We equip weaving mills, where full cloth rolls are still taken off the looms with hand trucks. We need a driverless battery vehicle that fetches a roll from the loom and carries it away.

1. Sixty vehicles a year, built to order. It is a middle-priced product. Reliability counts for more than the last saving, and a mill's plain workshop must be able to repair it.
2. It takes one roll at a time, up to 500 kg, 500 mm in diameter and 1.4 to 1.7 m long.
3. The loom holds the roll with its axis 760 mm above the floor and its face flush with the aisle's edge. The roll may leave upward and toward the aisle. The floor under it is clear only to 50 mm beyond its axis. Further in, the loom's frame is up to 350 mm high.
4. Aisles are 700 mm wide, with no room to turn. The vehicle is at most 2 m long. Ramps rise up to 3 degrees.
5. It travels at 1 m/s along the aisle. It follows the magnetic tape (30 to 50 mm wide) and RFID tags in our floors, and stops within 10 mm of its place.
6. It weighs under 400 kg empty, for the mills' goods lifts.
7. With a roll held out, the restoring moment is at least 1.4 times the tipping moment. A roll that is too heavy must be refused.
8. Weavers walk in the same aisles. ISO 3691-4 applies.
9. It must not mark or snag cloth. The air is full of lint.
10. It works an eight-hour shift on one charge, and charges unattended, even from flat.

**Design reasoning**

**1. What the loom and the aisle demand**

In mid-aisle the roll's axis lies 350 + 250 = 600 mm from the vehicle's centre line. The vehicle must move in sideways, take 4.9 kN from below and bring it home over its own wheels. I set the body at 604 mm wide and 1,768 mm long over the bumpers. Its diagonal far exceeds 700 mm, so it can't turn in the aisle.

**2. Reaching under the roll: swinging arms**

- Driving centrally under the roll and lifting straight up needs 302 mm of clear floor beyond the axis. There are 50.
- Telescopic forks on a lift need two loaded slides.
- Two arms on one shaft, 240 mm above the floor, reach out and lift in one motion. At 25 degrees the cradles' axis is 280 mm out and 750 high. Upright it is 38 out and 821 high.

The vehicle crabs in by 320 mm and stands 302 − 280 = 22 mm beyond the roll's axis, or 32 with the position error. Swung out empty, the arms stay within the flanks. A 100 x 100 x 3 beam ties them together.

**3. Holding the roll: cradles that turn**

A fixed cradle with a 45 degree outer lip would have its tip at 750 − 267 cos 45° = 561 mm. The cloth's underside is at 510, so the tip would strike it. Each cradle therefore turns about the roll's axis. Opened by 35 degrees, its tip passes at about 483, and then it closes.

Each cradle is a lipped channel of welded 304 stainless steel, with a seat of 267 mm radius. It runs on two 47 mm track rollers between an inner and an outer track. With the arms out, both rollers lie on the same side of the load, so one bears on each track and the heavier loaded one takes about 3.1 kN. An acetal shoe guides the channel sideways.

The drive is a 200 W motor with a 40:1 gearbox and a 17-tooth pinion on a sector of a 262-tooth wheel. It gives 0.64 x 40 x 0.92 x 262/17 x 0.97 = 350 N m. Cloth friction while the arms swing asks for about 0.3 x 2,450 N x 0.267 m = 196 N m, left to the motors' brakes.

**4. Swinging 500 kg: two screw jacks**

The roll needs 4,905 N x 0.28 m = 1,370 N m. It may lie 18 mm further out, and with the arms' own weight that makes about 1,500. Two 400 W motors directly on the shaft would each need about 600:1, and all of that gearbox's backlash would show at the roll.

Instead, two 25 x 5 ball screws act on 135 mm levers. Each gives 2π x 11.9 N m x 0.9 / 5 mm = 13.5 kN. They face opposite ways, so their leverage evens out: 246 mm together at 25 degrees and 184 at 45. That makes 3,300 and 2,480 N m. A load pin in each jack weighs the roll.

**5. Staying upright**

The rollers' innermost floor contact is 210 mm from the middle, and the roll can lie 18 mm outside the cradles' axis. The full roll tips with 500 x (298 − 210) = 44 kg m. The vehicle restores with 345 x 210 = 72 kg m, less about 4 for the arms' overhang. The factor is about 1.55.

The safety controller allows 500 kg at 25 degrees, 240 at 35 and 160 at 45, and stops any lift beyond that.

**6. Four wheels on the floor, then a rigid stance**

Steered wheels would need extra drives to go sideways. Four 203 mm Mecanum wheels do it with four motors. The rear axle bridge rocks by 1.5 degrees so that all four wheels bear.

Free to rock during a lift, it would halve the support at mid-length to 105 mm: 345 x 105 = 36 kg m against 500 x 193 = 97. The vehicle would drop to that side in mid-lift, until the bridge met its stops. Two self-locking actuators therefore clamp the bridge first. Each may see 4.15 kN x 278/152 = 7.6 kN, and holds 15.

Each wheel has a 400 W motor with a 30:1 gearbox, which gives 35 N m and 600 degrees a second, or 1.06 m/s. Together they push with 4 x 35 / 0.1015 = 1,380 N. A full roll on the ramp needs 434 N, plus about 250 for rolling.

**7. A frame that opens for the battery**

Frame plates are laser-cut S235 and S355, welded on two 80 x 40 x 3 rails. Two horns at each end arch over the axle bridge. The 48 V, 100 Ah pack lies low between the rails and slides out sideways once a bolted length of the far rail is off. That length carries load, so it comes off only with the vehicle empty.

**8. People in the aisle**

A safety scanner under each nose looks out 50 mm above the floor. Stopping needs 160 mm for delay, 565 for braking at 1 m/s² and 250 for errors and toes: 975 in all. Down a 3 degree ramp a full load leaves only 0.49 m/s² of that braking, and a stop from full speed takes 160 + 1,150 + 250 = 1,560 mm. The field is therefore set to 1,700 mm ahead and 660 wide, on the level too, so that no safe stop depends on knowing the ramp.

At a ramp's foot, which the vehicle knows by the floor's tags, the ramp rises 1,700 x tan 3° = 89 mm within the long field, which would stop it. From 1 m before the foot until all wheels are past it, the vehicle therefore keeps to 0.5 m/s, from which it stops within 75 + 255 + 250 = 580 mm even downhill. The safety controller then switches to a field of 600 mm, which it allows at no higher speed. Should the vehicle fail to slow, the long field stops it. At 0.1 m/s or less, when docking, the field is muted, and the bumper edges guard the two ends only.

**9. Cables through a moving shaft**

Power runs along one side and most signals along the other, through conduits under the arms. Each cradle motor's cable enters the torque tube in a loop, passes through the hollow stub and rises inside the arm. Two floor contacts charge the pack. Through a third the dock itself feeds the charging relay, so the relay closes for a flat battery too.

**Making sixty a year**

- Frame, covers, arms: laser-cut, folded and welded. This needs no press tools, and a change costs only a new cutting file.
- Pins, axles, stubs, sleeves: turned. All but the sleeves have ground seats.
- Bearing blocks, gear cases, hangers: milled from 6061.
- Cradles: rolled and welded; then the tracks are milled and the teeth hobbed, so welding distortion is cut away.
- Bought: wheels, gearmotors, ball screws, bearings, battery, drivers, scanners.

**Assembly and service**

1. Weld, tap and coat the frame, and fit its wall-mounted electrics.
2. Bolt the axle bridges in from below; add stop screws, locks, wheels and safety scanners.
3. Build arms, shaft and jacks as one group, lower it into the open bulkheads, shim it and pin the jacks.
4. Fit the wired panel, battery, console and rail gate.
5. Set the rollers' eccentric sleeves, turn the cradles on, pin their stops, then add pinions and guards.
6. Fit end housings and centre covers last. They come off first for service.

**Check against the brief**

1. Volume: met by process choice. Repair: met for bought spares and the plain steel parts; a worn cradle, with its hobbed teeth, must come from us. Price: not costed. Reliability: not shown; the lives of screws, bearings and welds have to be worked out.
2. Roll of 500 kg: missed as drawn. The cradles' 4 mm lips are the weak spot; an estimate has them yielding locally from 1.1 kN of the roll's 4.9. They must be thickened until they bear the full roll with a margin, and the cradles widened by as much, since the track rollers have no room to spare. Proof-load them before release. Diameter and length: met, with seats of 267 mm radius for 250, and cradles 1,170 mm over all for at least 1,400.
3. Loom: met on geometry. The body takes 32 of the 50 mm of clear floor, and the cradles stay 420 − 350 = 70 above the loom's frame. The closing cradles' tips pass the cloth by 9 mm, and by about 3 at the worst position error, so docking is to be tested there.
4. Length: met, 1,768 of 2,000 mm. Aisle: to be tested, with 48 mm each side of the body, of which the edges under point 8 take up to 18. With a roll on board the level cradles' tips stand 323 mm out on one side, which leaves 27 there for errors in following the tape. Ramp: to be tested. The scanner keeps 25 − 9 = 16 mm at its foot. With the front wheels there, the ramp rises (600 + 201) x tan 3° = 42 mm up to the end of the short field. That is only 8 below the scan plane, so the scanner must sit level.
5. Speed: 1.06 m/s on the level and on ramps, if the field of 1,700 mm covers a downhill stop. The 1,560 rest on an assumed braking force: measure them with a full roll, and brake harder if they grow. Missed at a ramp's foot, where 0.5 is the limit. Can the mills live with that? Stopping within 10 mm: to be tested. Tape and tags: guide sensors sit 32 mm above the floor and a reader 42; check both, and the tape's widths, against the units ordered.
6. Mass: to be tested. The pieces add up to about 345 kg, which leaves 55 to the limit.
7. Tipping: about 1.55 at 345 kg, to be tested. At 300 kg it would be about 1.3, so the load chart waits for the scales. Refusing a heavy roll: the load pins weigh it, but their error isn't worked out yet; it must stay under 1.55 / 1.4 − 1 = 11 %.
8. ISO 3691-4: missed for sideways travel, since nothing watches the flanks; to be tested lengthwise. The 48 mm beside the body are far below the standard's 500 for escape, so the aisles must be assessed and marked as hazard zones. Both flanks need pressure-sensitive edges that stop the wheels; the loom's side leaves 50 − 32 = 18 mm for them, so the crabbing speed must suit their travel. The beam passes the cover closely, so people must keep away while the vehicle docks and the arms swing. The beam needs such edges along both sides to stop the jacks, since only 9 mm stay free under it. At rated torque the closing cradles would press with 350 / 0.267 = 1,300 N at their tips, and at peak torque with twice that, so their drivers hold them to little more than they need empty; measure whether the force left there spares a hand. Objects under 50 mm high aren't seen: can the mills keep the aisles free of them? Check the scanner's holes, scan plane and field switching against the unit ordered.
9. Cloth: to be tested. The seats are polished with 2 mm edge radii, but a roll also rests on the arms' painted horns, which need polished caps if they mark it. Lint: the main bearings are sealed or covered, but the wheels' rollers are open, and yarn may wind round them: they need guards, which aren't in the model yet.
10. Shift: to be tested. Level travel with a roll takes 250 N x 1.06 m/s / 0.8 = 330 W, and the electronics about 85 W. With 80 % of 4.8 kWh that lasts 9 h. Unattended charging: the dock-fed relay allows it; whether the charger revives a flat pack that its protection board has cut off is to be tested.

Still to be worked out are the lips' thickness, from the strength of the whole channel, the places, travel and wiring of the edges on flanks and beam, the wheels' guards, the load pins' error, and the lives of screws, bearings and welds. The model has no thicker lips, edges or guards yet, and no vehicle may leave us without them.

design.py (build123d, millimetres) builds the pieces and their assembly, and ends with product, the parts list, where each made piece names the folder of its shop programs. Its other words: bodies: what moves as one, the first standing still; joins: how the copies of a body hold; joints: a tree, each at 0 in the pose drawn; stops: copies that meet at the end of a range; loops: pins that close a linkage; couples: gears, screws, belts and cables; rolls: how it runs on the floor; cables: drawn only; order: each copy with the way it comes from, and how far; show: about six seconds of the product at work; along: threaded on before the wire is fixed; carries: the load of its use; yearly: how many are made in a year; spec: the ratings, loads, sizes and flows of such a product; drives: what moves each axis; tools: tool points with their payload. Part 1 of 5:

FILE: design.py
"""Cloth roll doffing vehicle: four Mecanum wheels, a swinging beam and two geared arc cradles."""

from functools import cache
from itertools import combinations
from math import acos, asin, atan2, cos, degrees, hypot, pi, radians, sin, sqrt, tan

from build123d import *


# Body. The front is at -x; both ends are alike, but the rear one has the console.
HALF_WIDTH = 302
SKIRT_Z = 60
SLOT_IN, SLOT_OUT = 470, 533
BEND_R = 2

# End housing; x counts from the slot
SKIN_T = 2
NOSE_X, NOSE_Y, CORNER_X = 327, 117, 250
DECK_Z, DECK_Y, FLANK_Z = 233, 292, 217
FOOT_Y, KNEE_Y, KNEE_Z = 185, 160, 330
TOP_X, TOP_Y, TOP_Z = 148, 70, 413
NOTCH_X, NOTCH_Y, NOTCH_Z = 47, 250, 135
RECESS_Y, RECESS_LOW, RECESS_HIGH = 261, 144, 203
LAMP_Y, LAMP_Z, LAMP_R, LAMP_OUT = 210, 119, 18.5, 7
STOP_BUTTON_X = 126
PANEL_HOLE = 22.5  # IEC 60947-5-1 control hole
SCANNER_X, SCANNER_W, SCANNER_PITCH = 299, 50, 40
BUMPER_Z, BUMPER_H, BUMPER_DEPTH, BUMPER_Y = 72.5, 15, 24, 291
BUMPER_SCREWS_Y, BUMPER_LEAD_Y = (-270, -150, -45, 45, 150, 270), 70
LUG_L, LUG_W, LUG_T = 20, 28, 6
LUGS = [(NOSE_X - SKIN_T - LUG_W / 2, side * 92) for side in (-1, 1)]
PEG_D, PEG_L, PEG_LUG_X = 8, 16, 5  # the housing slides on to two pegs in the end wall
PEGS = [(side * 215, DECK_Z - SKIN_T - LUG_W / 2) for side in (-1, 1)]
SENSOR_BOX_AT = (285, -85)  # under the floor of the scanner recess

# Centre cover, from the ridge down: (y, z)
COVER_T = 1.5
COVER_TOP = 412
COVER_LINE = [(74, COVER_TOP), (161, 325), (188, 221), (270, 221), (HALF_WIDTH, 161)]
COVER_SEAM, COVER_LIP, COVER_RETURN = 0.25, 20, 226
COVER_SCREWS = [(x, 238) for x in (-430, -150, 150, 430)]
COVER_GAP = 0.8
CLIP_X, CLIP_T, CLIP_Y, CLIP_H, CLIP_PLAY = 440, 3, 50, 20, 0.5
LIP_SHORT, LIP_RELIEF = 44, (2, 6)  # the ridge's lip ends before the bulkhead caps

# Frame
BASE_Z, BASE_T = 62, 6
FLOOR_Z = BASE_Z + BASE_T
FILLER_Y, FILLER_T, FILLER_TOP = 250, 8, 160
BASE_X, BASE_Y = 575, 298
RAIL_Y, RAIL_W, RAIL_H, RAIL_WALL = 252, 40, 80, 3
RAIL_Z = FLOOR_Z + RAIL_H / 2
RAIL_GAP, TONGUE_X, TONGUE_L, TONGUE_H, TONGUE_T = 320, 230, 190, 64, 8  # the far rail opens for the battery
PLUG_WELD_D, PLUG_WELDS = 14, [(x, z) for x in (340, 400) for z in (-20, 20)]  # through a stub's outer wall into its tongue
GATE_W, GATE_H, GATE_PLAY = 30, 78, 1
GATE_SCREWS = [(x, z) for x in (245, 303) for z in (-20, 20)]
BULKHEAD_T, END_WALL_T = 10, 3
BAY_X = SLOT_IN - BULKHEAD_T
WALL_X = SLOT_OUT + END_WALL_T
WALL_SEAM, WALL_SEAM_Y = 1.5, 70
HORN_Y, HORN_T, HORN_TOP, HORN_ARCH, HORN_TOE = 176, 8, 225, 70, 805
HORN_LAND = 8  # for the weld beside a horn
AXLE_DECK_Z, AXLE_DECK_T, AXLE_DECK_HALF, AXLE_DECK_H = 165, 6, 105, 50
DECK_CABLE_HOLE = (66, 125, 28)  # x from the axle, y, diameter
NOSE_PLATE_X, NOSE_PLATE_Y, TOW_HOLE = 768, 190, (812, 135, 25)  # hole for a tow hook: x, y, diameter
CONDUIT_Y, CONDUIT_Z, CONDUIT_D, CONDUIT_WALL = 145, 105, 42.4, 2.6
HORN_WINDOW = (575, 160, 44, 70)  # x, z, length, height
SLOT_LID_T, SLOT_LID_PITCH, AERIAL_Y, AERIAL_THREAD = 3, 40, 218, 16  # antenna on the front far slot
AERIAL_CABLE_Z, AERIAL_CABLE_HOLE = 118, 28
CAP_T, CAP_HALF, CAP_TOP, CAP_LIP = 3, 69, COVER_TOP - 3, 30
CAP_SCREWS = [(side * 60, z) for side in (-1, 1) for z in (340, 385)]

# A safety scanner hangs head down in the arch of each nose plate, and looks out under the skirt
SAFETY_SCANNER_W, SAFETY_SCANNER_H, SAFETY_SCANNER_X, SCAN_Z = 80, 86, 815, 50
SCAN_CASE_H, SCAN_PLANE, SCAN_LEAD_AT, SCAN_HEAD_D, SCAN_THREAD_L = 46, 61, 21, 76, 12  # heights count from its base
SAFETY_SCANNER_SCREWS = [(a * 14, b * 22) for a in (-1, 1) for b in (-1, 1)]
SCAN_PIN_D, SCAN_PIN_L, SCAN_PIN_PLAY, SCAN_PINS = 4, 12, 0.3, [(0, side * 28) for side in (-1, 1)]
ARCH_X, ARCH_HALF, ARCH_R, ARCH_Z = 788, 50, 8, SCAN_Z + SCAN_PLANE

# Console behind a window in the rear mask, where a person in the aisle reaches it clear of arms and roll; y counts up the slope
CONSOLE_AT, CONSOLE_W, CONSOLE_H, CONSOLE_T, CONSOLE_GAP, CONSOLE_FOOT_Z = 108, 160, 116, 3, 1, 185
CONSOLE_LAP, CONSOLE_SCREW_Z, CONSOLE_SCREW_PITCH = 8, 198, 100
ISOLATOR_AT, SWITCHES_AT, RELEASE_AT, RELEASE_THREAD = (22, 0), [(-45, 22), (-28, -22)], (-58, -22), 16

# Wheels
AXLE_X, WHEEL_R, WHEEL_OUT = 683, 101.5, 294
WHEEL_W = 100
WHEEL_IN = WHEEL_OUT - WHEEL_W
WHEEL_PLATE_R, WHEEL_PLATE_T, WHEEL_HUB_R, WHEEL_BOLT_R = 97, 14, 55, 62
ROLLERS, ROLLER_RING, ROLLER_HALF, ROLLER_END_R, ROLLER_NUT = 8, 81, 51, 13.3, 55
WHEEL_TURN = {1: 32, -1: 23}
WHEEL_BOLT_TURN = {1: 6, -1: 15}

# Wheel drives and axle bridges
BLOCK_W, BLOCK_L, BLOCK_Y = 100, 71, 121
AXLE_D, AXLE_BEARING_D, AXLE_BEARING_W = 40, 80, 18  # two 7208-B-2RS back to back: their load centres lie 79 apart, and the outer one takes 8 kN of its 23
INNER_BEARING, OUTER_BEARING = 15, 44  # from the block's inner face
AXLE_COLLAR_D, SEAL_D, SEAL_W, AXLE_NUT_W = 50, 68, 8, 9  # DIN 3760 seal, KM8 nut
AXLE_START, WHEEL_SEAT_L = 6, 85
WHEEL_KEY = (12, 8, 40, 5)  # DIN 6885: width, height, length, depth in the shaft
WHEEL_KEY_AT = BLOCK_L + 42
WHEEL_SCREWS = [(0, -10), (0, 10)]
WHEEL_WASHER_T = 5
GEARBOX_PILOT_L, GEARBOX_FLANGE_T, GEARBOX_PCD, GEARBOX_SHAFT, GEARBOX_SHAFT_L = 4, 10, 100, 20, 32
WHEEL_MOTOR_Y, WHEEL_MOTOR_TOP = 37, 185
CHEEK_T, CHEEK_HALF, CHEEK_H = 8, 188, 94
CHEEK_WINDOW_Y, CHEEK_WINDOW = 84, (84, 44)
CHEEK_SCREWS = [(along, side * 37) for along in (28, 54) for side in (-1, 1)]
ROCK_Z, ROCK_ANGLE, STOP_SCREW_Y = 120, 1.5, 152
ROCK_GAP, STOP_SCREW_L, STOP_PAD_T = 4.2, 45, 12
BLOCK_TOP = WHEEL_R + BLOCK_W / 2
# Two electric jacks lock the rear bridge before the arms leave the middle; drawn back, they are its stops
LOCK_RAM_D, LOCK_RAM_L, LOCK_STROKE, LOCK_HOLE_D = 20, 57, 7.9, 22
LOCK_D, LOCK_H, LOCK_FLANGE, LOCK_FLANGE_T, LOCK_PITCH, LOCK_LEAD_Z = 34, 92, 44, 6, 32, 81
HANGER_W, HANGER_T, HANGER_FOOT, HANGER_PITCH = 70, 20, 22, 46
HANGER_PLAY = 0.2

# Flanged pins and bushes of bridges and jacks
PIN_D, PIN_PLAY, PIN_FLANGE_D, PIN_FLANGE_T, PIN_SCREW_R = 16, 0.04, 40, 4, 13.5
PIN_L, LOAD_PIN_HEAD, PIN_FILLET = 22, 18, 0.5
BUSH_D, BUSH_L, BUSH_FLANGE_D, BUSH_FLANGE_T = 18, 11, 24, 1  # ISO 3547, PTFE-lined and run dry: 57 MPa at a jack's peak, of the 140 allowed
BUSH_BORE = PIN_D + 0.02
HANGER_X = BLOCK_W / 2 + CHEEK_T + BUSH_FLANGE_T + HANGER_PLAY
RING_PRESS, SEAT_PRESS, SEAT_PLAY = 0.03, 0.02, 0.02  # N7 seats of outer rings, m5 seats of inner rings, g6 seats of hubs

# Swing
PIVOT_Z, SWING = 240, 45
# The safety controller weighs the roll by the jacks' load pins and stops the lift beyond this chart (degrees: kg).
# With the rear bridge locked, and the roll lying on the arms' horns up to 18 outside the cradles' axis, it leaves 1.5 times the tipping moment
# about the rollers' innermost contact, 210 from the middle
LOAD_CHART = {25: 500, 35: 240, SWING: 160}
# The loom holds the roll with its axis 760 high. The vehicle crabs in by 320 under it with the cradles open, always at the angle that bears a full roll,
# until that axis is 280 from the middle. The cradles close 9 clear of the cloth; the arms take the weight at 22.5 degrees, with a factor of 2.1
DOCK_SWING = min(LOAD_CHART)
TUBE_D, TUBE_WALL, TUBE_HALF, TUBE_HOLE_X, TUBE_HOLE_D = 60.3, 5, 315, 240, 36  # the holes pass a motor plug
TUBE_SEAT_D, TUBE_SEAT_L, TUBE_SEAT_PLAY = 52, 27, 0.05  # bored for the stubs
STUB_D, STUB_SEAT, STUB_BORE, STUB_SPIGOT_L, STUB_END = 65, 55, 25, 25, 505
PIVOT_BEARING_X, PIVOT_BEARING_D, PIVOT_BEARING_W = 417, 100, 31  # BS2-2211
PIVOT_FLANGE_D, PIVOT_FLANGE_T, PIVOT_BOSS_D, PIVOT_SPIGOT_L = 164, 14, 118, 9
SHIM_T = 1  # chosen from 0.5 to 1.5 to suit the welded frame
PIVOT_SCREWS = [(a * 70 * cos(radians(20)), b * 70 * sin(radians(20))) for a in (-1, 1) for b in (-1, 1)]
HUB_D, HUB_X, HUB_SCREW_X = 80, PIVOT_BEARING_X + PIVOT_BEARING_W, 477
HUB_WINDOW_W, HUB_WINDOW_L = 22, 15
ARM_KEY = (16, 10, 56, 6)  # DIN 6885, two to a hub
MAGNET_D, MAGNET_T = 6, 3  # the encoder's magnet
HATCH_D, HATCH_W, HATCH_TOP, HATCH_LAP, HATCH_T = 66, 30, 115, 22, 2  # lets the hub be bored and the plugged cables be laid in
LEVER_L, LEVER_T, LEVER_GAP, LEVER_EYE_R, LEVER_TIP_R = 135, 10, 66, 46, 21

# Screw jacks; lengths count along the screw from the clevis pin
JACK_X, JACK_Y, JACK_Z = 368, -230, 130
EYE_T, EYE_R, JACK_LUG_T = 25, 20, 10
# Only the levers locate a jack sideways. Its eye floats on the load pin, by more than frame and shaft can differ after welding
EYE_FLOAT, NUT_BLOCK_PLAY = 3, 0.5  # to each side
FORK_HALF = EYE_T / 2 + BUSH_FLANGE_T + EYE_FLOAT
LOAD_PIN_L = 2 * (FORK_HALF + JACK_LUG_T)
LID_AT, LID_T = 28, 10
CASE_AT, CASE_HALF, CASE_L, CASE_BOSS_W = LID_AT + LID_T, 50, 68, 62
GEAR_ROOM_R, GEAR_ROOM_L = 44, 29
MODULE, JACK_TEETH, GEAR_W, BACKLASH = 2, 40, 20, 0.12
MOTOR_OFFSET = MODULE * JACK_TEETH
LID_SCREWS = [(x, side * 41) for x in (-41, MOTOR_OFFSET / 2, MOTOR_OFFSET + 41) for side in (-1, 1)]
THRUST_D, THRUST_BORE, THRUST_W = 47, 20, 15.25  # 30204
THRUST_AT, THRUST_SEAL_T = (70.5, 90), 0.3
BALL_SCREW_D, BALL_SCREW_LEAD, BALL_SCREW_END = 25, 5, 365
NUT_D, NUT_L, NUT_FLANGE_D, NUT_FLANGE_T, NUT_PCD = 40, 41, 62, 10, 51  # DIN 69051 ball nut
NUT_BLOCK_W, NUT_BLOCK_H = LEVER_GAP - 2 * (BUSH_FLANGE_T + NUT_BLOCK_PLAY), 52
BUFFER_T, STOP_DISC_T = 6, 6
JACK_TILT = degrees(atan2(PIVOT_Z - LEVER_L - JACK_Z, -JACK_Y))
NUT_AT = hypot(PIVOT_Z - LEVER_L - JACK_Z, JACK_Y)

# Size 60 planetary gearmotors of jacks and cradles
MOTOR_W, MOTOR_L, MOTOR_PILOT, MOTOR_PCD, MOTOR_SHAFT, MOTOR_SHAFT_L = 60, 190, 40, 52, 14, 35
MOTOR_WALL, MOTOR_BODY = 12, (55, 167)  # the square housing's ends, from the flange
GEAR_KEY = (5, 9.3)  # DIN 6885: width, and the keyway's floor from the axis
GEAR_WASHER_D, GEAR_WASHER_T = 22, 4
JACK_MOTOR_AT = CASE_AT + GEAR_ROOM_L + MOTOR_WALL
JACK_GEAR_AT = JACK_MOTOR_AT - MOTOR_SHAFT_L

# Arms and beam; heights on the arm count from the pivot
ARM_IN, ARM_OUT = 484, 529
ARM_HALF, ARM_WAIST, ARM_HORN, ARM_HORN_R, ARM_FOOT_R = 119, 280, 342, 10, 65
SADDLE_SLOPE, SADDLE_R = 19, 240
ARM_T = 4
VENT_D, OUTER_VENTS, INNER_VENTS = 4.5, [(46, 200), (92, 195)], [(42, 309), (92, 195), (89, 180)]  # on both sides of the middle
ARM_PLATE_X = ARM_OUT - MOTOR_WALL
ARM_RIM_W = ARM_PLATE_X - ARM_IN - ARM_T
BEAM_W, BEAM_R, BEAM_Z, BEAM_JOINT, BEAM_SCREW_X = 100, 10, 486, 246, 257
BEAM_WALL, BEAM_GAP = 3, 0.4
SPLICE_IN, SPLICE_OUT, SPLICE_TOP, SPLICE_T, SPLICE_PLAY = 45, 25, 15, 6, 0.2
SPLICE_SCREW_X, SPLICE_SLOT_W = BEAM_JOINT - 25, 7
GUARD_W, GUARD_L, GUARD_LOW, GUARD_HIGH = 56, 35, 27, 13
GUARD_ROOM_R, GUARD_ROOM_L = 25, 31
GUARD_SCREWS = [(-22, -21), (22, -21)]

# Cradles; angles count from straight down, toward +y
CRADLE_X, CRADLE_W, CRADLE_TILT, ROLL_Y = 531, 54, -11.3, 38
SEAT_R, BACK_R, BAND_T, RACK_T, WEB_T, CRADLE_EDGE_R = 267, 318, 6, 12, 5, 2
LINER_R = SEAT_R + BAND_T
LINER_ANGLE, TAIL_ANGLE, INDEX_ANGLE = 70, 61.5, 51
LIP_W, LIP_T = 9, 4
CRADLE_RANGE = (-35, 45)
INNER_TRACK_R, OUTER_TRACK_R, TRACK_W = 272, 319.5, 28  # both are milled in the welded channel
RACK_MODULE, RACK_TEETH, RACK_CUT = 2.5, 262, 61  # the finest teeth that the hob cuts on this radius
PINION_TEETH, PINION_Z = 17, 474
RACK_BACKLASH = 0.15  # off each tooth
RACK_ANGLE = 180 * RACK_CUT / RACK_TEETH
MESH = RACK_MODULE * (RACK_TEETH + PINION_TEETH) / 2
ROLL_Z = PINION_Z + sqrt(MESH**2 - ROLL_Y**2)
MESH_ANGLE = -degrees(asin(ROLL_Y / MESH))
PINION_TURN = 180 + MESH_ANGLE + ((MESH_ANGLE - CRADLE_TILT) * RACK_TEETH / 360 - 0.5) * 360 / PINION_TEETH
PINION_X = ARM_PLATE_X + MOTOR_SHAFT_L - GEAR_W
TRACK_ROLLER_D, TRACK_ROLLER_BORE, TRACK_ROLLER_W, SLEEVE_COLLAR = 47, 20, 25, 15  # NATR20-X, not crowned
TRACK_ROLLER_ANGLES, TRACK_ROLLER_R = (-25, 11), INNER_TRACK_R + TRACK_ROLLER_D / 2 + 0.05
SLEEVE_D, SLEEVE_BORE, SLEEVE_THROW, SLEEVE_FLATS, SLEEVE_FLATS_L = 25, 12.2, 0.75, 22, 10  # eccentric, to set the mesh
TRACK_AT = ARM_OUT - CRADLE_X + SLEEVE_COLLAR + (TRACK_ROLLER_W - TRACK_W) / 2
SHOE_ANGLE, SHOE_HALF, SHOE_PITCH, SHOE_PLAY = CRADLE_TILT + sum(CRADLE_RANGE) / 2, 9.5, 5, 0.4
DOG_FACE, DOG_ANGLE, DOG_T, DOG_PIN_D = (CRADLE_RANGE[1] - CRADLE_RANGE[0]) / 2 + SHOE_HALF, 6.5, 8, 4  # end stops behind the outer lip
SHOE_SLEEVE_D, SHOE_SLEEVE_L, SHOE_WASHER_T = 12, 20, 1.6
SHOE_R = (LINER_R + BACK_R) / 2
TOP_ROLLER_D, TOP_ROLLER_BORE, TOP_ROLLER_L, TOP_ROLLER_ANGLE = 12, 8.5, 40, 12
TOP_ROLLER_R = SEAT_R - TOP_ROLLER_D / 2 - 0.05

# Battery; it slides out of the far side on its tray
BATTERY = (440, 380, 130)
BATTERY_WINDOW = (400, 350)
TRAY_W, TRAY_T, TRAY_EDGE = 450, 3, 14  # the folded edges hold the pack against braking
BATTERY_Z = FLOOR_Z + TRAY_T
TRAY_VENT, TRAY_VENT_PITCH = (76, 330), 100
TRAY_SCREWS = [(a * 190, b * 210) for a in (-1, 1) for b in (-1, 1)]
STRAP_X, STRAP_W, STRAP_T, STRAP_FOOT, STRAP_SCREW_Y = 130, 30, 3, 220, 209
BATTERY_SOCKETS = {
    "plus": (175, BATTERY[1] / 2, 21, (0, 1), 16), "charge": (175, BATTERY[1] / 2, 72, (0, 1), 20),
    "minus": (160, 70, BATTERY[2], (0, 0, 1), 16), "data": (-80, -105, BATTERY[2], (0, 0, 1), 12)}

# Electrics
PANEL_Z, PANEL_T, PANEL_X, PANEL_Y, PANEL_LIP = 300, 3, 400, 130, 24
BRACKET_Y, BRACKET_W, BRACKET_T, BRACKET_L, BRACKET_H, BRACKET_SCREW_X = 104, 30, 3, 84, 60, 389
BRACKET_SCREWS_Z = (247, 272)
FOOT_T, SOCKET_L, GLAND_D = 3, 6, 13
POWER_LUG, SENSE_LUG = (16, 2, 11, 38), (14, 1, 6, 16)  # DIN 46235 and 46234: width, thickness, barrel, length from the hole
PAD_LUG_T, PAD_LUG_AT, PAD_LUG_H, PAD_SLEEVE_D, PAD_WINDOW = 1, 10, 16, 10, (50, 110)
CLAMP_FOOT, CLAMP_Z, CABLE_OFF_WALL, LIP_CLAMP_Z, CABLE_OFF_LIP = 16, 152, 28, 285, 18
CONTROL_Y, POWER_Y, STUD_H, LINK_PITCH, LINK_T = -82, 78, 55, 50, 3
# Plugs by their socket's thread: name, outside diameter, length of the straight one, height and tail of the elbow
PLUGS = {
    8: ("M8", 10, 32, 0, 0), 11: ("TNC", 15, 0, 21, 25), 12: ("M12", 15, 42, 21, 32), 16: ("Pole", 20, 45, 28, 38),
    18: ("Motor", 22, 52, 26, 42), 20: ("Supply", 24, 50, 30, 40), 23: ("M23", 26, 60, 30, 50)}
# Cased units: length, width and height of the case; screw holes; sockets as (x, y, z, way, diameter)
UNITS = {
    "Servo driver": ((90, 120, 46), [(a * 35, b * 67) for a in (-1, 1) for b in (-1, 1)], {
        "motor A": (-15, -60, 22, (0, -1), 18), "motor B": (-15, 60, 22, (0, 1), 18), "input A": (15, -60, 22, (0, -1), 8),
        "input B": (15, 60, 22, (0, 1), 8), "supply": (-45, 0, 14, (-1, 0), 20), "bus": (-45, 0, 36, (-1, 0), 12)}),
    "Vehicle controller": ((140, 76, 40), [(a * 77, b * 26) for a in (-1, 1) for b in (-1, 1)], {
        "board": (30, 38, 14, (0, 1), 12), "battery": (45, -38, 20, (0, -1), 12), "reader": (-25, -38, 20, (0, -1), 12), "antenna": (10, -38, 20, (0, -1), 11)}),
    "Safety controller": ((96, 76, 46), [(-55, -26), (55, 26)], {
        "front driver": (-30, 38, 36, (0, 1), 12), "rear driver": (30, 38, 36, (0, 1), 12), "front load": (-30, -38, 20, (0, -1), 12), "rear load": (30, -38, 20, (0, -1), 12),
        "front wheels": (-10, -38, 20, (0, -1), 12), "rear wheels": (10, -38, 20, (0, -1), 12), "contactor 1": (-32, 20, 46, (0, 0, 1), 12), "contactor 2": (-10, 20, 46, (0, 0, 1), 12),
        "front guards": (24, 24, 46, (0, 0, 1), 23), "rear guards": (24, -4, 46, (0, 0, 1), 23)}),
    "Converter": ((90, 76, 36), [(-52, -26), (52, 26)], {"48 V": (25, 16, 36, (0, 0, 1), 12), "24 V": (-10, 38, 14, (0, 1), 12)}),
    "Distribution block": ((130, 72, STUD_H), [(-72, -18), (72, 18)], {
        "front arms": (-43, -36, 14, (0, -1), 20), "rear arms": (-13, -36, 14, (0, -1), 20), "converter": (35, -36, 44, (0, -1), 12), "sense": (-43, -36, 42, (0, -1), 12),
        "front wheels": (-48, 36, 14, (0, 1), 20), "rear wheels": (48, 36, 14, (0, 1), 20), "minus": (5, 36, 14, (0, 1), 16)}),
    "Fuse holder": ((84, 36, STUD_H), [(0, -25), (0, 25)], {}),
    "Contactor": ((58, 58, STUD_H), [(-18, -36), (18, 36)], {"coil and mirror contact": (0, -29, 22, (0, -1), 12)}),
    "Charge relay": ((70, 36, 45), [(-46, 0), (46, 0)], {
        "battery": (-8, 0, 45, (0, 0, 1), 20), "contact": (24, 0, 45, (0, 0, 1), 8),
        "plus": (-35, -9, 34, (-1, 0), GLAND_D), "minus": (-35, 9, 34, (-1, 0), GLAND_D), "pilot": (-35, 0, 22, (-1, 0), GLAND_D)}),
    "Junction box": ((56, 84, 26), [(-35, 0), (35, 0)], {
        "trunk": (0, -42, 14, (0, -1), 23), **{f"{column}{row + 2}": (x, 28 * row, 26, (0, 0, 1), 12) for column, x in (("A", -14), ("B", 14)) for row in (-1, 0, 1)}}),
    "Sensor box": ((44, 40, 24), [(0, -32), (0, 32)], {
        "lamp B": (-14, -20, 17, (0, -1), 8), "bumper": (0, -20, 17, (0, -1), 8), "scanner": (14, -20, 17, (0, -1), 8),
        "stop button": (-14, 20, 17, (0, 1), 8), "lamp A": (0, 20, 17, (0, 1), 8), "lead": (14, 20, 17, (0, 1), GLAND_D)}),
}
STUDS = {"Fuse holder": (-30, 30), "Contactor": (-15, 15), "Distribution block": (-50,)}
LINKS_X = (-80, 0, 80)
BOARD_X, BOARD_Y, BOARD_L, BOARD_W, BOARD_T, BOARD_R, BOARD_HOLE_D = 85, -76, 130, 80, 1.6, 3, 3.2
ON_PANEL = {
    "Vehicle controller": [(-197, CONTROL_Y)], "Safety controller": [(-47, CONTROL_Y)], "Converter": [(215, BOARD_Y)],
    "Fuse holder": [(-135, POWER_Y)], "Contactor": [(-40, POWER_Y), (40, POWER_Y)], "Distribution block": [(155, POWER_Y)],
}
ISOLATOR_BODY, ISOLATOR_SCREWS = (34, 56, 62), [(0, -36), (0, 36)]
ISOLATOR_SOCKETS = {name: (ISOLATOR_BODY[0] / 2, y, -40, (1, 0), 16) for name, y in (("in", -18), ("out", 18))}
MOTOR_SOCKETS = {
    "Wheel gearmotor": {"motor": (0, WHEEL_MOTOR_TOP - 40, WHEEL_MOTOR_Y - BLOCK_Y + MOTOR_W / 2, (0, 0, 1), 18)},
    "Jack gearmotor": {"motor": (0, MOTOR_W / 2, -90, (0, 1), 18)},
    "Cradle gearmotor": {"motor": (0, MOTOR_W / 2 + 13, -MOTOR_BODY[1], (0, 0, -1), 18)},  # it faces the beam's joint
}
ARM_DRIVER_X, WHEEL_DRIVER_Z, JUNCTION_Y, JUNCTION_Z, RELAY_AT = 333, 353, 122, 264, (372, 178)
STANDOFF_D, STANDOFF_H = 4.2, 10
BOARD_HOLES = [(a * (BOARD_L / 2 - 5), b * (BOARD_W / 2 - 5)) for a in (-1, 1) for b in (-1, 1)]
BOARD_PLUGS = {"supply": (42, 1), "controller": (-44, 1), "front trunk": (-8.5, -1), "rear trunk": (27.5, -1), "console": (-40, -1), "charge": (50, -1)}  # x, edge
HEADER_PEG_D, HEADER_PEG_IN, TRUNK_PEG_PITCH = 3, 4.6, 22.7  # Molex Micro-Fit 43045
SAFETY_PLUGS = {"front guards": (0, 18), "rear guards": (0, -10)}  # they stand upright on the board
ENCODER_PITCH = 44
LIMIT_Y, LIMIT_Z, LIMIT_W, LIMIT_PITCH = 109, 161, 40, 24  # the lever's edge reaches the middle of the switch just past the swing's range
GUIDE_X, GUIDE_L, GUIDE_W, GUIDE_H, GUIDE_PITCH, SPACER_T = 518, 165, 26, 20, 104, 10  # under the base plate, out of the safety scanner's fan
GUIDE_LEAD_Y = 71
READER_AT, READER_PITCH = (-385, -188), 60
CHARGER_AT, CHARGER = (270, 134), (100, 124, 16)  # minus, pilot and plus lie side by side, so that each meets only its own contact of the dock
PAD, PAD_PITCH, PAD_SUNK, CHARGER_SCREW_X = (44, 30, 4), 40, 2, 38

CLEAR = {3: 3.4, 4: 4.5, 5: 5.5, 6: 6.6, 8: 9, 10: 11, 12: 13.5}  # ISO 273 clearance holes
PITCH = {3: 0.5, 4: 0.7, 5: 0.8, 6: 1, 8: 1.25, 10: 1.5, 12: 1.75}
LOW = (Align.CENTER, Align.CENTER, Align.MIN)
HIGH = (Align.CENTER, Align.CENTER, Align.MAX)


# Shapes that several pieces share


def outline(*corners):
    """A flat shape from its corners; a third number rounds that corner."""
    with BuildSketch() as shape:
        Polygon(*[corner[:2] for corner in corners], align=None)
        for x, y, *radius in corners:
            if radius:
                fillet(shape.vertices().sort_by_distance((x, y, 0))[0], radius[0])
    return shape.sketch


def symmetric(*corners):
    """The outline of these corners and their mirror images."""
    return outline(*corners, *[(-x, *rest) for x, *rest in reversed(corners) if x])


def rounded(length, width, radius):
    with BuildSketch() as shape:
        RectangleRounded(length, width, radius)
    return shape.sketch


def beside(line, distance):
    """The corners of a line that runs at that distance to the right of this one."""
    points = [Vector(*corner[:2]) for corner in line]
    rights = [(b - a).normalized().cross(Vector(0, 0, 1)) for a, b in zip(points, points[1:])]
    moved = [p + (a + b) * (distance / (1 + a.dot(b))) for p, a, b in zip(points, rights[:1] + rights, rights + rights[-1:])]
    return [(p.X, p.Y) for p in moved]


def bent_section(line, thickness, radius):
    """The section of a sheet that lies to the right of the line; a corner may bring its own inner radius."""
    face, back = [corner[:2] for corner in line], beside(line, thickness)
    for k in range(1, len(line) - 1):
        a, b, c = (Vector(*corner[:2]) for corner in line[k - 1 : k + 2])
        inner = line[k][2] if len(line[k]) > 2 else radius
        radii = (inner + thickness, inner) if (b - a).cross(c - b).Z < 0 else (inner, inner + thickness)
        face[k], back[k] = (*face[k], radii[0]), (*back[k], radii[1])
    return outline(*face, *reversed(back))


def facet(out, *corners):
    """A flat face of the skin that looks toward out."""
    face = Face(Wire.make_polygon(corners))
    return face if face.normal_at().dot(Vector(out)) > 0 else Face(Wire.make_polygon(corners[::-1]))


def crease(face, other):
    """Where a facet ends on another: the edge's ends, the way into the facet, the angle, and whether it is a ridge."""
    normal, across = face.normal_at(), other.normal_at()
    for edge in face.edges():
        if other.distance_to(edge @ 0.5) < 0.01 and abs((edge % 0).dot(across)) < 0.001:
            inward = normal.cross(edge % 0)
            inward *= 1 if face.is_inside(edge @ 0.5 + inward * 0.1) else -1
            return edge @ 0, edge @ 1, inward, normal.get_angle(across), inward.dot(across) < 0


def folded(facets, butts=()):
    """Sheet behind these facets, bent where two of them meet, and cut short where it butts on a facet of another piece."""
    flats = []
    for face in facets:
        flat = face
        for other in [*facets, *butts]:
            if other is not face and (found := crease(face, other)):
                a, b, inward, angle, ridge = found
                bend = (BEND_R + SKIN_T * ridge) * tan(radians(angle / 2))
                short = bend if other in facets else SKIN_T * sin(radians(angle)) * ridge
                past = (b - a).normalized() * 10
                if short:
                    flat = (flat - facet(face.normal_at(), a - past - inward, b + past - inward, b + past + inward * short, a - past + inward * short)).face()
        flats.append(flat)
    with BuildPart() as sheet:
        for face, flat in zip(facets, flats):
            extrude(flat, SKIN_T, dir=-face.normal_at())
        for (face, flat), (other, next_flat) in combinations(zip(facets, flats), 2):
            if found := crease(face, other):
                a, b, inward, angle, ridge = found
                normal, along = face.normal_at(), face.normal_at().cross(other.normal_at()).normalized()
                start = a + inward * (BEND_R + SKIN_T * ridge) * tan(radians(angle / 2))
                axis = Axis(start + normal * (-BEND_R - SKIN_T if ridge else BEND_R), along)
                reach = BEND_R + SKIN_T * ridge + 0.001
                spans = [[way.dot(along) for way in (Vector(v) - axis.position for v in side.vertices()) if way.cross(along).length < reach] for side in (flat, next_flat)]
                p, q = start + along * max(map(min, spans)), start + along * min(map(max, spans))
                revolve(facet(inward, p, q, q - normal * SKIN_T, p - normal * SKIN_T), axis, angle)
    return sheet.part


def half_section(outside, bore=None, edge=0.5):
    """Half the section of a turned piece. outside and bore are steps of (diameter, from, to); edge is the chamfer on each outer corner."""
    bore = bore or [(0, outside[0][1], outside[-1][2])]
    points = [(d / 2, z) for d, *ends in outside for z in ends] + [(d / 2, z) for d, *ends in reversed(bore) for z in reversed(ends)]
    corners = []
    for before, point, after in zip(points[-1:] + points, points, points[1:] + points[:1]):
        a, b, c = Vector(before), Vector(point), Vector(after)
        if edge and b.X and (b - a).cross(c - b).Z > 0 and min((b - a).length, (c - b).length) > 2.2 * edge:
            corners += [tuple(b + (end - b).normalized() * edge)[:2] for end in (a, c)]
        else:
            corners.append(point)
    return Plane.XZ * outline(*corners)


def polar(radius, angle):
    """A point at that angle from straight down."""
    return radius * sin(radians(angle)), -radius * cos(radians(angle))


def circle_of(diameter, turn=45, count=4):
    return [polar(diameter / 2, turn + 360 * k / count) for k in range(count)]


def arc_band(inner, outer, inner_angle, outer_angle=None):
    """Part of a ring, to that angle on each side of straight down."""
    outer_angle = outer_angle or inner_angle
    with BuildSketch() as band:
        with BuildLine():
            near = ThreePointArc(polar(inner, -inner_angle), polar(inner, 0), polar(inner, inner_angle))
            far = ThreePointArc(polar(outer, -outer_angle), polar(outer, 0), polar(outer, outer_angle))
            Line(near @ 0, far @ 0)
            Line(near @ 1, far @ 1)
        make_face()
    return band.sketch


def toothed(module, teeth, backlash, numbers):
    """The edges of those teeth of a 20 degree involute wheel, from gap to gap; tooth 0 points down."""
    pitch, pressure = module * teeth / 2, radians(20)
    base, root, tip = pitch * cos(pressure), pitch - 1.25 * module, pitch + module
    involute = lambda angle: tan(angle) - angle
    half = lambda r: degrees((pi * module - 2 * backlash) / (4 * pitch) + involute(pressure) - involute(acos(min(base / r, 1))))
    start = max(base, pitch - module)
    radii, foot = (start, (start + tip) / 2, tip), half(start) + degrees((0.25 if start > base else 0.1) * module / pitch)
    with BuildLine() as tooth:
        for side in (-1, 1):
            flank = ThreePointArc(*[polar(r, side * half(r)) for r in radii])
            Polyline(flank @ 0, polar(root, side * foot), polar(root, side * 180 / teeth))
        Line(polar(tip, -half(tip)), polar(tip, half(tip)))
    return [Rot(0, 0, 360 * number / teeth) * edge for number in numbers for edge in tooth.edges()]


def seat(at, up, along=None):
    """A place whose z points up that way."""
    return Plane(at, x_dir=along, z_dir=up).location


def holes(points, diameter, depth=None, on=Location()):
    """Holes at points of a face, through or that deep."""
    with Locations(*[on * Pos(*point) for point in points]):
        Hole(diameter / 2, depth)


def drilled_depth(size, depth):
    """A blind hole is drilled three pitches deeper than its thread, a short one two."""
    return depth + (3 if depth > 1.5 * size else 2) * PITCH[size]


def tapped(points, size, depth, on):
    core, deep = (size - PITCH[size]) / 2, drilled_depth(size, depth)
    hole = Plane.XZ * outline((0, 0), (size / 2, 0), (size / 2, -depth), (core, -depth), (core, -deep), (0, -deep - core * tan(radians(20))))
    for point in points:
        place = on * Pos(*point)
        revolve(place * hole, Axis(place), mode=Mode.SUBTRACT)


def reamed(diameter, thickness, at=(0, 0)):
    """A pin's or bush's seat through a plate, with a lead-in on both sides."""
    with Locations(Pos(*at, thickness), Pos(*at) * FLIP):
        CounterSinkHole(diameter / 2, diameter / 2 + 0.5, counter_sink_angle=90)


def sunk(points, size, on):
    """Holes for ISO 10642 countersunk screws."""
    with Locations(*[on * Pos(*point) for point in points]):
        CounterSinkHole(CLEAR[size] / 2, 1.12 * size, counter_sink_angle=90)


def across(y, z, x):
    """The place of a plate that stands across the vehicle."""
    return seat((x, y, z), (1, 0, 0), (0, 1, 0))


def lengthwise(x, z, y):
    """The place of a plate that stands along the vehicle; its thickness runs toward -y."""
    return seat((x, y, z), (0, -1, 0), (1, 0, 0))


FLIP = Rot(180, 0, 0)


# End housing: nine folded sheets, TIG welded and ground flush


def nose_x(y):
    return NOSE_X - max(abs(y) - NOSE_Y, 0) * (NOSE_X - CORNER_X) / (HALF_WIDTH - NOSE_Y)


NOSE_ANGLE = degrees(atan2(NOSE_X - CORNER_X, HALF_WIDTH - NOSE_Y))


def on_nose(y, z):
    """A place on the outside of the nose."""
    turn = 0 if abs(y) < NOSE_Y else NOSE_ANGLE * y / abs(y)
    return Pos(nose_x(y), y, z) * Rot(0, 0, turn) * across(0, 0, 0)


@cache
def skin():
    """The flat faces of the housing, by the piece that they belong to."""
    front = lambda y, z: (nose_x(y), y, z)
    slope = Plane(facet((1, 1, 1), (TOP_X, TOP_Y, TOP_Z), front(FOOT_Y, DECK_Z), front(NOSE_Y, DECK_Z)))
    knee_x = Axis((0, KNEE_Y, KNEE_Z), (1, 0, 0)).intersect(slope).X
    faces = {
        "hood": [facet((0, 0, 1), (0, -TOP_Y, TOP_Z), (TOP_X, -TOP_Y, TOP_Z), (TOP_X, TOP_Y, TOP_Z), (0, TOP_Y, TOP_Z))],
        "mask": [facet((1, 0, 1), (TOP_X, -TOP_Y, TOP_Z), front(-NOSE_Y, DECK_Z), front(NOSE_Y, DECK_Z), (TOP_X, TOP_Y, TOP_Z))],
        "nose": [facet((1, 0, 0), front(-NOSE_Y, SKIRT_Z), front(NOSE_Y, SKIRT_Z), front(NOSE_Y, DECK_Z), front(-NOSE_Y, DECK_Z))],
    }
    for s in (-1, 1):
        top, knee, foot = (TOP_X, s * TOP_Y, TOP_Z), (knee_x, s * KNEE_Y, KNEE_Z), front(s * FOOT_Y, DECK_Z)
        faces["hood"] += [facet((0, s, 1), (0, *top[1:]), top, knee, (0, *knee[1:])), facet((0, s, 1), (0, *knee[1:]), knee, foot, (0, *foot[1:]))]
        faces["mask"].append(facet((1, s, 1), top, knee, foot, front(s * NOSE_Y, DECK_Z)))
        faces["nose"].append(facet((1, s, 0), *[front(s * y, z) for y, z in ((NOSE_Y, SKIRT_Z), (HALF_WIDTH, SKIRT_Z), (HALF_WIDTH, FLANK_Z), (DECK_Y, DECK_Z), (NOSE_Y, DECK_Z))]))
    edge, shoulder = (NOTCH_X, DECK_Y, DECK_Z), (NOTCH_X, HALF_WIDTH, FLANK_Z)
    high, low = (NOTCH_X, NOTCH_Y, DECK_Z), (NOTCH_X, HALF_WIDTH, NOTCH_Z)
    faces["flank"] = [
        facet((0, 0, 1), (0, FOOT_Y, DECK_Z), front(FOOT_Y, DECK_Z), front(DECK_Y, DECK_Z), edge, high, (0, *high[1:])),
        facet((0, 1, 1), edge, front(DECK_Y, DECK_Z), front(HALF_WIDTH, FLANK_Z), shoulder),
        facet((0, 1, 0), shoulder, front(HALF_WIDTH, FLANK_Z), front(HALF_WIDTH, SKIRT_Z), (0, HALF_WIDTH, SKIRT_Z), (0, *low[1:]), low),
    ]
    faces["notch"] = [facet((0, 1, 1), (0, *high[1:]), high, low, (0, *low[1:])), facet((-1, 0, 0), high, edge, shoulder, low)]
    return faces


def make_hood():
    with BuildPart() as hood:
        add(folded(skin()["hood"], butts=skin()["mask"]))
        holes([(STOP_BUTTON_X, 0, TOP_Z)], PANEL_HOLE, 2 * SKIN_T)
    return hood.part


def make_mask():
    with BuildPart() as mask:
        add(folded(skin()["mask"], butts=skin()["nose"]))
    return mask.part


MASK_FACE = seat((NOSE_X, 0, DECK_Z), (TOP_Z - DECK_Z, 0, NOSE_X - TOP_X), (0, 1, 0)) * Pos(0, CONSOLE_AT)


def make_console_mask():
    """The rear mask; its window frames the console."""
    with BuildPart() as mask:
        add(make_mask())
        extrude(MASK_FACE * rounded(CONSOLE_W - 2 * CONSOLE_LAP, CONSOLE_H - 2 * CONSOLE_LAP, 6), -SKIN_T, mode=Mode.SUBTRACT)
    return mask.part


def recess_corner():
    """Where the end of the scanner window meets the inside of the nose."""
    return (on_nose(RECESS_Y, 0) * Pos(0, 0, -SKIN_T)).position


def window_plan(z):
    ends = [(on_nose(side * RECESS_Y, 0) * Pos(0, 0, out)).position for side, out in ((-1, -10), (-1, 80), (1, 80), (1, -10))]
    return Pos(0, 0, z) * outline(*[(end.X, end.Y) for end in ends])


def make_brow():
    """The strip above the scanner window."""
    with BuildPart() as brow:
        add(folded(skin()["nose"]))
        extrude(window_plan(RECESS_HIGH), DECK_Z - RECESS_HIGH, dir=(0, 0, 1), mode=Mode.INTERSECT)
    return brow.part


def make_nose():
    with BuildPart() as nose:
        add(folded(skin()["nose"]))
        extrude(window_plan(RECESS_LOW), DECK_Z - RECESS_LOW, dir=(0, 0, 1), mode=Mode.SUBTRACT)
        for side in (-1, 1):
            holes([(0, 0)], PANEL_HOLE, 2 * SKIN_T, on_nose(side * LAMP_Y, LAMP_Z))
        for y in BUMPER_SCREWS_Y:
            holes([(0, 0)], CLEAR[4], 2 * SKIN_T, on_nose(y, BUMPER_Z))
        holes([(0, 0)], 11, 2 * SKIN_T, on_nose(BUMPER_LEAD_Y, BUMPER_Z))  # bumper lead and its plug
    return nose.part


SCANNER_SCREWS = [(SCANNER_X + a * SCANNER_PITCH / 2, b * SCANNER_PITCH / 2) for a in (-1, 1) for b in (-1, 1)]


def make_recess_liner():
    back = recess_corner().X
    plan = lambda z: [(back, -recess_corner().Y, z), *[(NOSE_X - SKIN_T, side * (NOSE_Y - SKIN_T * tan(radians(NOSE_ANGLE / 2))), z) for side in (-1, 1)], (back, recess_corner().Y, z)]
    floor, roof = plan(RECESS_LOW), plan(RECESS_HIGH)
    with BuildPart() as liner:
        add(folded([facet((1, 0, 0), floor[0], floor[3], roof[3], roof[0]), facet((0, 0, 1), *floor), facet((0, 0, -1), *roof)]))
        holes(SCANNER_SCREWS, CLEAR[3], 2 * SKIN_T, Pos(0, 0, RECESS_LOW))
        holes([(SCANNER_X, 0)], 14, 2 * SKIN_T, Pos(0, 0, RECESS_LOW))  # scanner lead
        holes(UNITS["Sensor box"][1], 4, 2 * SKIN_T, Pos(*SENSOR_BOX_AT, RECESS_LOW))  # flush studs
    return liner.part


@cache
def make_flank_left():
    with BuildPart() as flank:
        add(folded(skin()["flank"], butts=skin()["nose"]))
    return flank.part


def make_flank_right():
    with BuildPart() as flank:
        add(mirror(make_flank_left(), Plane.XZ, mode=Mode.PRIVATE))
    return flank.part


@cache
def make_notch_plate_left():
    with BuildPart() as plate:
        add(folded(skin()["notch"], butts=skin()["flank"]))
    return plate.part


def make_notch_plate_right():
    with BuildPart() as plate:
        add(mirror(make_notch_plate_left(), Plane.XZ, mode=Mode.PRIVATE))
    return plate.part


def make_housing_lug():
    with BuildPart() as lug:
        Box(LUG_W, LUG_L, LUG_T, align=LOW)
        holes([(0, 0)], 6)
    return lug.part


def make_peg_lug():
    with BuildPart() as lug:
        Box(LUG_W, LUG_W, LUG_T, align=LOW)
        holes([(0, 0)], CLEAR[PEG_D])
    return lug.part

def make_centre_cover():
    """One half, from the ridge to the return flange under the base plate."""
    under = BASE_Z - COVER_T
    line = [(COVER_SEAM, COVER_TOP - COVER_LIP), (COVER_SEAM, COVER_TOP), *COVER_LINE, (HALF_WIDTH, under), (COVER_RETURN, under)]
    with BuildPart() as cover:
        extrude(Plane.YZ * bent_section(line, COVER_T, BEND_R), SLOT_IN, both=True)
        with Locations(*[(side * SLOT_IN, 0, COVER_TOP) for side in (-1, 1)]):
            Box(2 * LIP_SHORT, 2 * LIP_RELIEF[1], 3 * COVER_LIP, mode=Mode.SUBTRACT)
        flat = LIP_SHORT - LIP_RELIEF[0]
        with Locations(*[(side * (SLOT_IN - flat / 2), COVER_SEAM, COVER_TOP) for side in (-1, 1)]):
            Box(flat, LIP_RELIEF[1], COVER_T, align=(Align.CENTER, Align.MIN, Align.MAX))
        holes(COVER_SCREWS, 7.5, 2 * COVER_T, Pos(0, 0, BASE_Z))
    return cover.part


def make_cover_clip():
    """Welded inside the cover's shoulder; it slides under the lip of a bulkhead cap."""
    top, shoulder = CAP_TOP - CAP_T - CLIP_PLAY, sum(beside(COVER_LINE[:2], COVER_T)[0])
    with BuildPart() as clip:
        extrude(outline((CLIP_Y, top - CLIP_H / 2), (shoulder - top + CLIP_H, top - CLIP_H), (shoulder - top, top), (CLIP_Y + 8, top), (CLIP_Y, top - 4)), CLIP_T)
    return clip.part


# Frame: a weldment of plates on two rails


def at_both_ends(points):
    return [(s * x, s * y) for s in (-1, 1) for x, y in points]


def pair(at, pitch):
    return [(at[0] + side * pitch / 2, at[1]) for side in (-1, 1)]


def feet(unit, place=Location()):
    return [tuple((place * Pos(*hole)).position)[:2] for hole in UNITS[unit][1]]


GUIDE_SCREWS = [(GUIDE_X, side * GUIDE_PITCH / 2) for side in (-1, 1)]


def make_base_plate():
    tab = [(SLOT_IN + 1, BASE_Y), (SLOT_IN + 1, HALF_WIDTH), (SLOT_OUT - 1, HALF_WIDTH), (SLOT_OUT - 1, BASE_Y)]
    end, inner, outer = WALL_X + 8, HORN_Y - HORN_LAND, HORN_Y + HORN_T + HORN_LAND
    tab += [(end, BASE_Y, 4), (end, outer, 8), (BASE_X, outer, 4), (BASE_X, inner, 4), (end, inner, 8)]  # cut back beside the horns
    with BuildPart() as plate:
        extrude(symmetric(*tab, *[(x, -y, *r) for x, y, *r in reversed(tab)]), BASE_T)
        with BuildSketch():
            RectangleRounded(*BATTERY_WINDOW, 20)
            with Locations(CHARGER_AT):
                RectangleRounded(*PAD_WINDOW, 8)
        extrude(amount=BASE_T, mode=Mode.SUBTRACT)
        holes(at_both_ends(COVER_SCREWS) + TRAY_SCREWS, 6)
        holes(pair(CHARGER_AT, 2 * CHARGER_SCREW_X), 5)
        holes(pair(READER_AT, READER_PITCH) + feet("Charge relay", Pos(*RELAY_AT)) + at_both_ends(GUIDE_SCREWS), 4)
        holes([READER_AT], 16)
    return plate.part


def rail_tube(length):
    with BuildPart() as rail:
        with BuildSketch(Plane.YZ):
            RectangleRounded(RAIL_W, RAIL_H, 2 * RAIL_WALL)
            RectangleRounded(RAIL_W - 2 * RAIL_WALL, RAIL_H - 2 * RAIL_WALL, RAIL_WALL, mode=Mode.SUBTRACT)
        extrude(amount=length / 2, both=True)
    return rail.part


def make_side_rail():
    return rail_tube(2 * BAY_X)


def make_rail_stub():
    """Origin in its middle; the tongue enters at -x."""
    with BuildPart() as stub:
        add(rail_tube(BAY_X - RAIL_GAP))
        holes(PLUG_WELDS, PLUG_WELD_D, RAIL_WALL, seat((-(BAY_X + RAIL_GAP) / 2, RAIL_W / 2, 0), (0, 1, 0), (1, 0, 0)))
    return stub.part


def make_rail_tongue():
    """Plug welded into a stub; origin in the middle of the vehicle."""
    with BuildPart() as tongue:
        extrude(Pos(TONGUE_X + TONGUE_L / 2, 0) * rounded(TONGUE_L, TONGUE_H, 4), TONGUE_T)
        holes(GATE_SCREWS, 10)
    return tongue.part


def make_battery_gate():
    """The middle of the far rail, a channel that is screwed to both tongues. Origin: the inside of its web."""
    half, lip = GATE_H / 2 - RAIL_WALL, RAIL_WALL - GATE_W
    with BuildPart() as gate:
        extrude(Plane.YZ * bent_section([(half, lip), (half, 0), (-half, 0), (-half, lip)], RAIL_WALL, RAIL_WALL), RAIL_GAP - GATE_PLAY, both=True)
        holes(at_both_ends(GATE_SCREWS), CLEAR[10])
    return gate.part


def wall_corners(line, thickness):
    """The corners of a wall that stands on the base plate inside a cover."""
    inside = beside([(0, line[0][1]), *line, (HALF_WIDTH, FLOOR_Z)], thickness + COVER_GAP)
    return [(*corner, 3) for corner in inside[1:-1]] + inside[-1:]


CONDUITS = [(side * CONDUIT_Y, CONDUIT_Z) for side in (-1, 1)]
BRACKET_SCREWS = [(side * BRACKET_Y, z) for side in (-1, 1) for z in BRACKET_SCREWS_Z]


def make_bulkhead():
    with BuildPart() as bulkhead:
        extrude(symmetric(*wall_corners(COVER_LINE, COVER_T)), BULKHEAD_T)
        with BuildSketch():  # open slot for the torque shaft
            with Locations((0, PIVOT_Z + PIVOT_Z / 2)):
                SlotCenterToCenter(PIVOT_Z, PIVOT_BEARING_D + 0.4, rotation=90)
        extrude(amount=BULKHEAD_T, mode=Mode.SUBTRACT)
        holes(PIVOT_SCREWS, 10, on=Pos(0, PIVOT_Z))
        holes(CAP_SCREWS, 6)
        tapped([(y, -z) for y, z in BRACKET_SCREWS], 5, 6.3, FLIP)
        holes(pair((LIMIT_Y, LIMIT_Z), LIMIT_PITCH), 5)
        holes(CONDUITS, CONDUIT_D + 0.4)
        holes([(-AERIAL_Y, AERIAL_CABLE_Z)], AERIAL_CABLE_HOLE)
    return bulkhead.part


def make_bulkhead_cap():
    """Closes the slot above the bearing; its lip holds the clips of both centre covers down."""
    line = [(PIVOT_Z + PIVOT_FLANGE_D / 2 + 2, CAP_T), (CAP_TOP, CAP_T), (CAP_TOP, CAP_T - CAP_LIP)]
    with BuildPart() as cap:
        extrude(Plane.YZ * bent_section(line, CAP_T, CAP_T), CAP_HALF, both=True)
        holes(CAP_SCREWS, CLEAR[6])
    return cap.part


WHEEL_DRIVER_ON_WALL = Pos(0, WHEEL_DRIVER_Z, END_WALL_T) * Rot(0, 0, 90)
ENCODER_SCREWS = pair((0, PIVOT_Z), ENCODER_PITCH)
JUNCTION_STUDS = [feet("Junction box", Pos(side * JUNCTION_Y, JUNCTION_Z)) for side in (1, -1)]  # the walls are alike, and each box sits on the near side
WALL_STUDS = feet("Servo driver", WHEEL_DRIVER_ON_WALL) + ENCODER_SCREWS


def make_end_wall():
    line = [(TOP_Y, TOP_Z), (KNEE_Y, KNEE_Z), (FOOT_Y, DECK_Z), (NOTCH_Y, DECK_Z), (HALF_WIDTH, NOTCH_Z)]
    top, knee, foot, *lower = wall_corners(line, SKIN_T)
    seam = [(foot[0], foot[1] + WALL_SEAM), (WALL_SEAM_Y, foot[1] + WALL_SEAM), (WALL_SEAM_Y, foot[1])]  # level with the deck
    with BuildPart() as wall:
        extrude(symmetric(top, knee, *seam, *lower), END_WALL_T)
        with Locations(*[(side * (HORN_Y + HORN_T / 2), FLOOR_Z) for side in (-1, 1)]):  # the horns pass here
            Box(HORN_T + 0.4, 2 * (FILLER_TOP - FLOOR_Z), END_WALL_T, align=LOW, mode=Mode.SUBTRACT)
        holes(CONDUITS, CONDUIT_D + 0.4)
        holes(WALL_STUDS + sum(JUNCTION_STUDS, []), 4)
        holes(PEGS, PEG_D)
        holes([(0, PIVOT_Z)], 20)
    return wall.part


def make_horn():
    """Runs under the slot and arches over the axle bridge to the nose."""
    back, front, end = AXLE_X - HORN_ARCH, AXLE_X + HORN_ARCH, AXLE_X + AXLE_DECK_HALF
    with BuildPart() as horn:
        extrude(outline(
            (SLOT_IN, FLOOR_Z), (BASE_X, FLOOR_Z), (back, FLOOR_Z + 30, 10), (back, AXLE_DECK_Z, 8), (front, AXLE_DECK_Z, 8), (front, FLOOR_Z),
            (HORN_TOE, FLOOR_Z), (HORN_TOE, FLOOR_Z + 15, 5), (end + 2, FLOOR_Z + 35, 10), (end + 2, HORN_TOP, 8), (WALL_X, HORN_TOP), (WALL_X, FILLER_TOP), (SLOT_IN, FILLER_TOP),
        ), HORN_T)
        extrude(Pos(*HORN_WINDOW[:2]) * rounded(*HORN_WINDOW[2:], 20), HORN_T, mode=Mode.SUBTRACT)
    return horn.part


HANGER_SCREWS = [(a * (HANGER_X + HANGER_T / 2), b * HANGER_PITCH / 2) for a in (-1, 1) for b in (-1, 1)]
CONSOLE_SCREWS = pair((0, CONSOLE_SCREW_Z), CONSOLE_SCREW_PITCH)


def make_axle_deck():
    line = [(AXLE_DECK_HALF, AXLE_DECK_H), (AXLE_DECK_HALF, 0), (-AXLE_DECK_HALF, 0), (-AXLE_DECK_HALF, AXLE_DECK_H)]
    with BuildPart() as deck:
        extrude(Plane.XZ * bent_section(line, AXLE_DECK_T, 8), HORN_Y, both=True)
        with BuildSketch():  # the wheel motors stand through it
            RectangleRounded(MOTOR_W + 30, 2 * WHEEL_MOTOR_Y + MOTOR_W + 36, 8)
        extrude(amount=AXLE_DECK_T, mode=Mode.SUBTRACT)
        holes(HANGER_SCREWS, CLEAR[8])
        holes([(0, side * STOP_SCREW_Y) for side in (-1, 1)], LOCK_HOLE_D)
        holes([(DECK_CABLE_HOLE[0], side * DECK_CABLE_HOLE[1]) for side in (-1, 1)], DECK_CABLE_HOLE[2])
        holes(CONSOLE_SCREWS, 6, 2 * AXLE_DECK_T, across(0, -AXLE_DECK_Z, AXLE_DECK_HALF))
    return deck.part


def make_stop_pad():
    """Gives the stop screw its thread, and leads its load into the horn."""
    side = 2 * (HORN_Y - STOP_SCREW_Y)
    with BuildPart() as pad:
        Box(side, side, STOP_PAD_T, align=LOW)
        holes([(0, 0)], 12)
    return pad.part


LOCK_SCREWS = [(a * LOCK_PITCH / 2, b * LOCK_PITCH / 2) for a in (-1, 1) for b in (-1, 1)]


def make_lock_pad():
    """Carries an axle lock, and leads its load into the horn."""
    with BuildPart() as pad:
        add(make_stop_pad())
        holes([(0, 0)], LOCK_HOLE_D)
        holes(LOCK_SCREWS, 6)
    return pad.part


def make_nose_plate():
    """Ties the horns together, and arches over the safety scanner."""
    edge = [(ARCH_X, HORN_Y - HORN_LAND, 8), (NOSE_PLATE_X, HORN_Y - HORN_LAND, 4), (NOSE_PLATE_X, NOSE_PLATE_Y, 4)]
    edge += [(SLOT_OUT + nose_x(y) - 5, y) for y in (NOSE_PLATE_Y, NOSE_Y)]
    top = ARCH_Z - BASE_Z
    line = [(NOSE_PLATE_Y, 0), (ARCH_HALF, 0), (ARCH_HALF, top), (-ARCH_HALF, top), (-ARCH_HALF, 0), (-NOSE_PLATE_Y, 0)]
    with BuildPart() as plate:
        extrude(outline(*edge, *[(x, -y, *r) for x, y, *r in reversed(edge)]), top + BASE_T, dir=(0, 0, 1))
        extrude(Plane.YZ * bent_section(line, BASE_T, ARCH_R), SLOT_OUT + NOSE_X, dir=(1, 0, 0), mode=Mode.INTERSECT)
        holes([(SLOT_OUT + x, y) for x, y in LUGS], 7.5)
        holes([(TOW_HOLE[0], side * TOW_HOLE[1]) for side in (-1, 1)], TOW_HOLE[2])
        crown = Pos(SAFETY_SCANNER_X, 0, top + BASE_T)
        sunk(SAFETY_SCANNER_SCREWS, 5, crown)
        holes(SCAN_PINS, SCAN_PIN_D, on=crown)
    return plate.part


def make_slot_filler():
    with BuildPart() as filler:
        Box(SLOT_OUT - SLOT_IN, FILLER_TOP - FLOOR_Z, FILLER_T, align=(Align.CENTER, Align.MIN, Align.MIN))
    return filler.part


def make_lid_filler():
    with BuildPart() as filler:
        add(make_slot_filler())
        tapped(pair((0, 0), SLOT_LID_PITCH), 4, 8, seat((0, FILLER_TOP - FLOOR_Z, FILLER_T / 2), (0, 1, 0), (1, 0, 0)))
    return filler.part


SLOT_LID_SCREWS = pair((0, FILLER_Y + FILLER_T / 2), SLOT_LID_PITCH)


def make_slot_lid():
    """Lies on horn and filler, where the antenna is clear of floor and covers."""
    outer = FILLER_Y + FILLER_T + 2
    with BuildPart() as lid:
        extrude(Pos(0, (HORN_Y + outer) / 2) * rounded(SLOT_OUT - SLOT_IN - 2, outer - HORN_Y, 2), SLOT_LID_T)
        holes(SLOT_LID_SCREWS, CLEAR[4])
        holes([(0, AERIAL_Y)], AERIAL_THREAD + 0.3)
    return lid.part


CONSOLE_FACE = Pos(SLOT_OUT, 0, 0) * MASK_FACE * Pos(0, 0, -SKIN_T - CONSOLE_GAP)
CONSOLE_LEG_X = AXLE_X + AXLE_DECK_HALF + CONSOLE_T
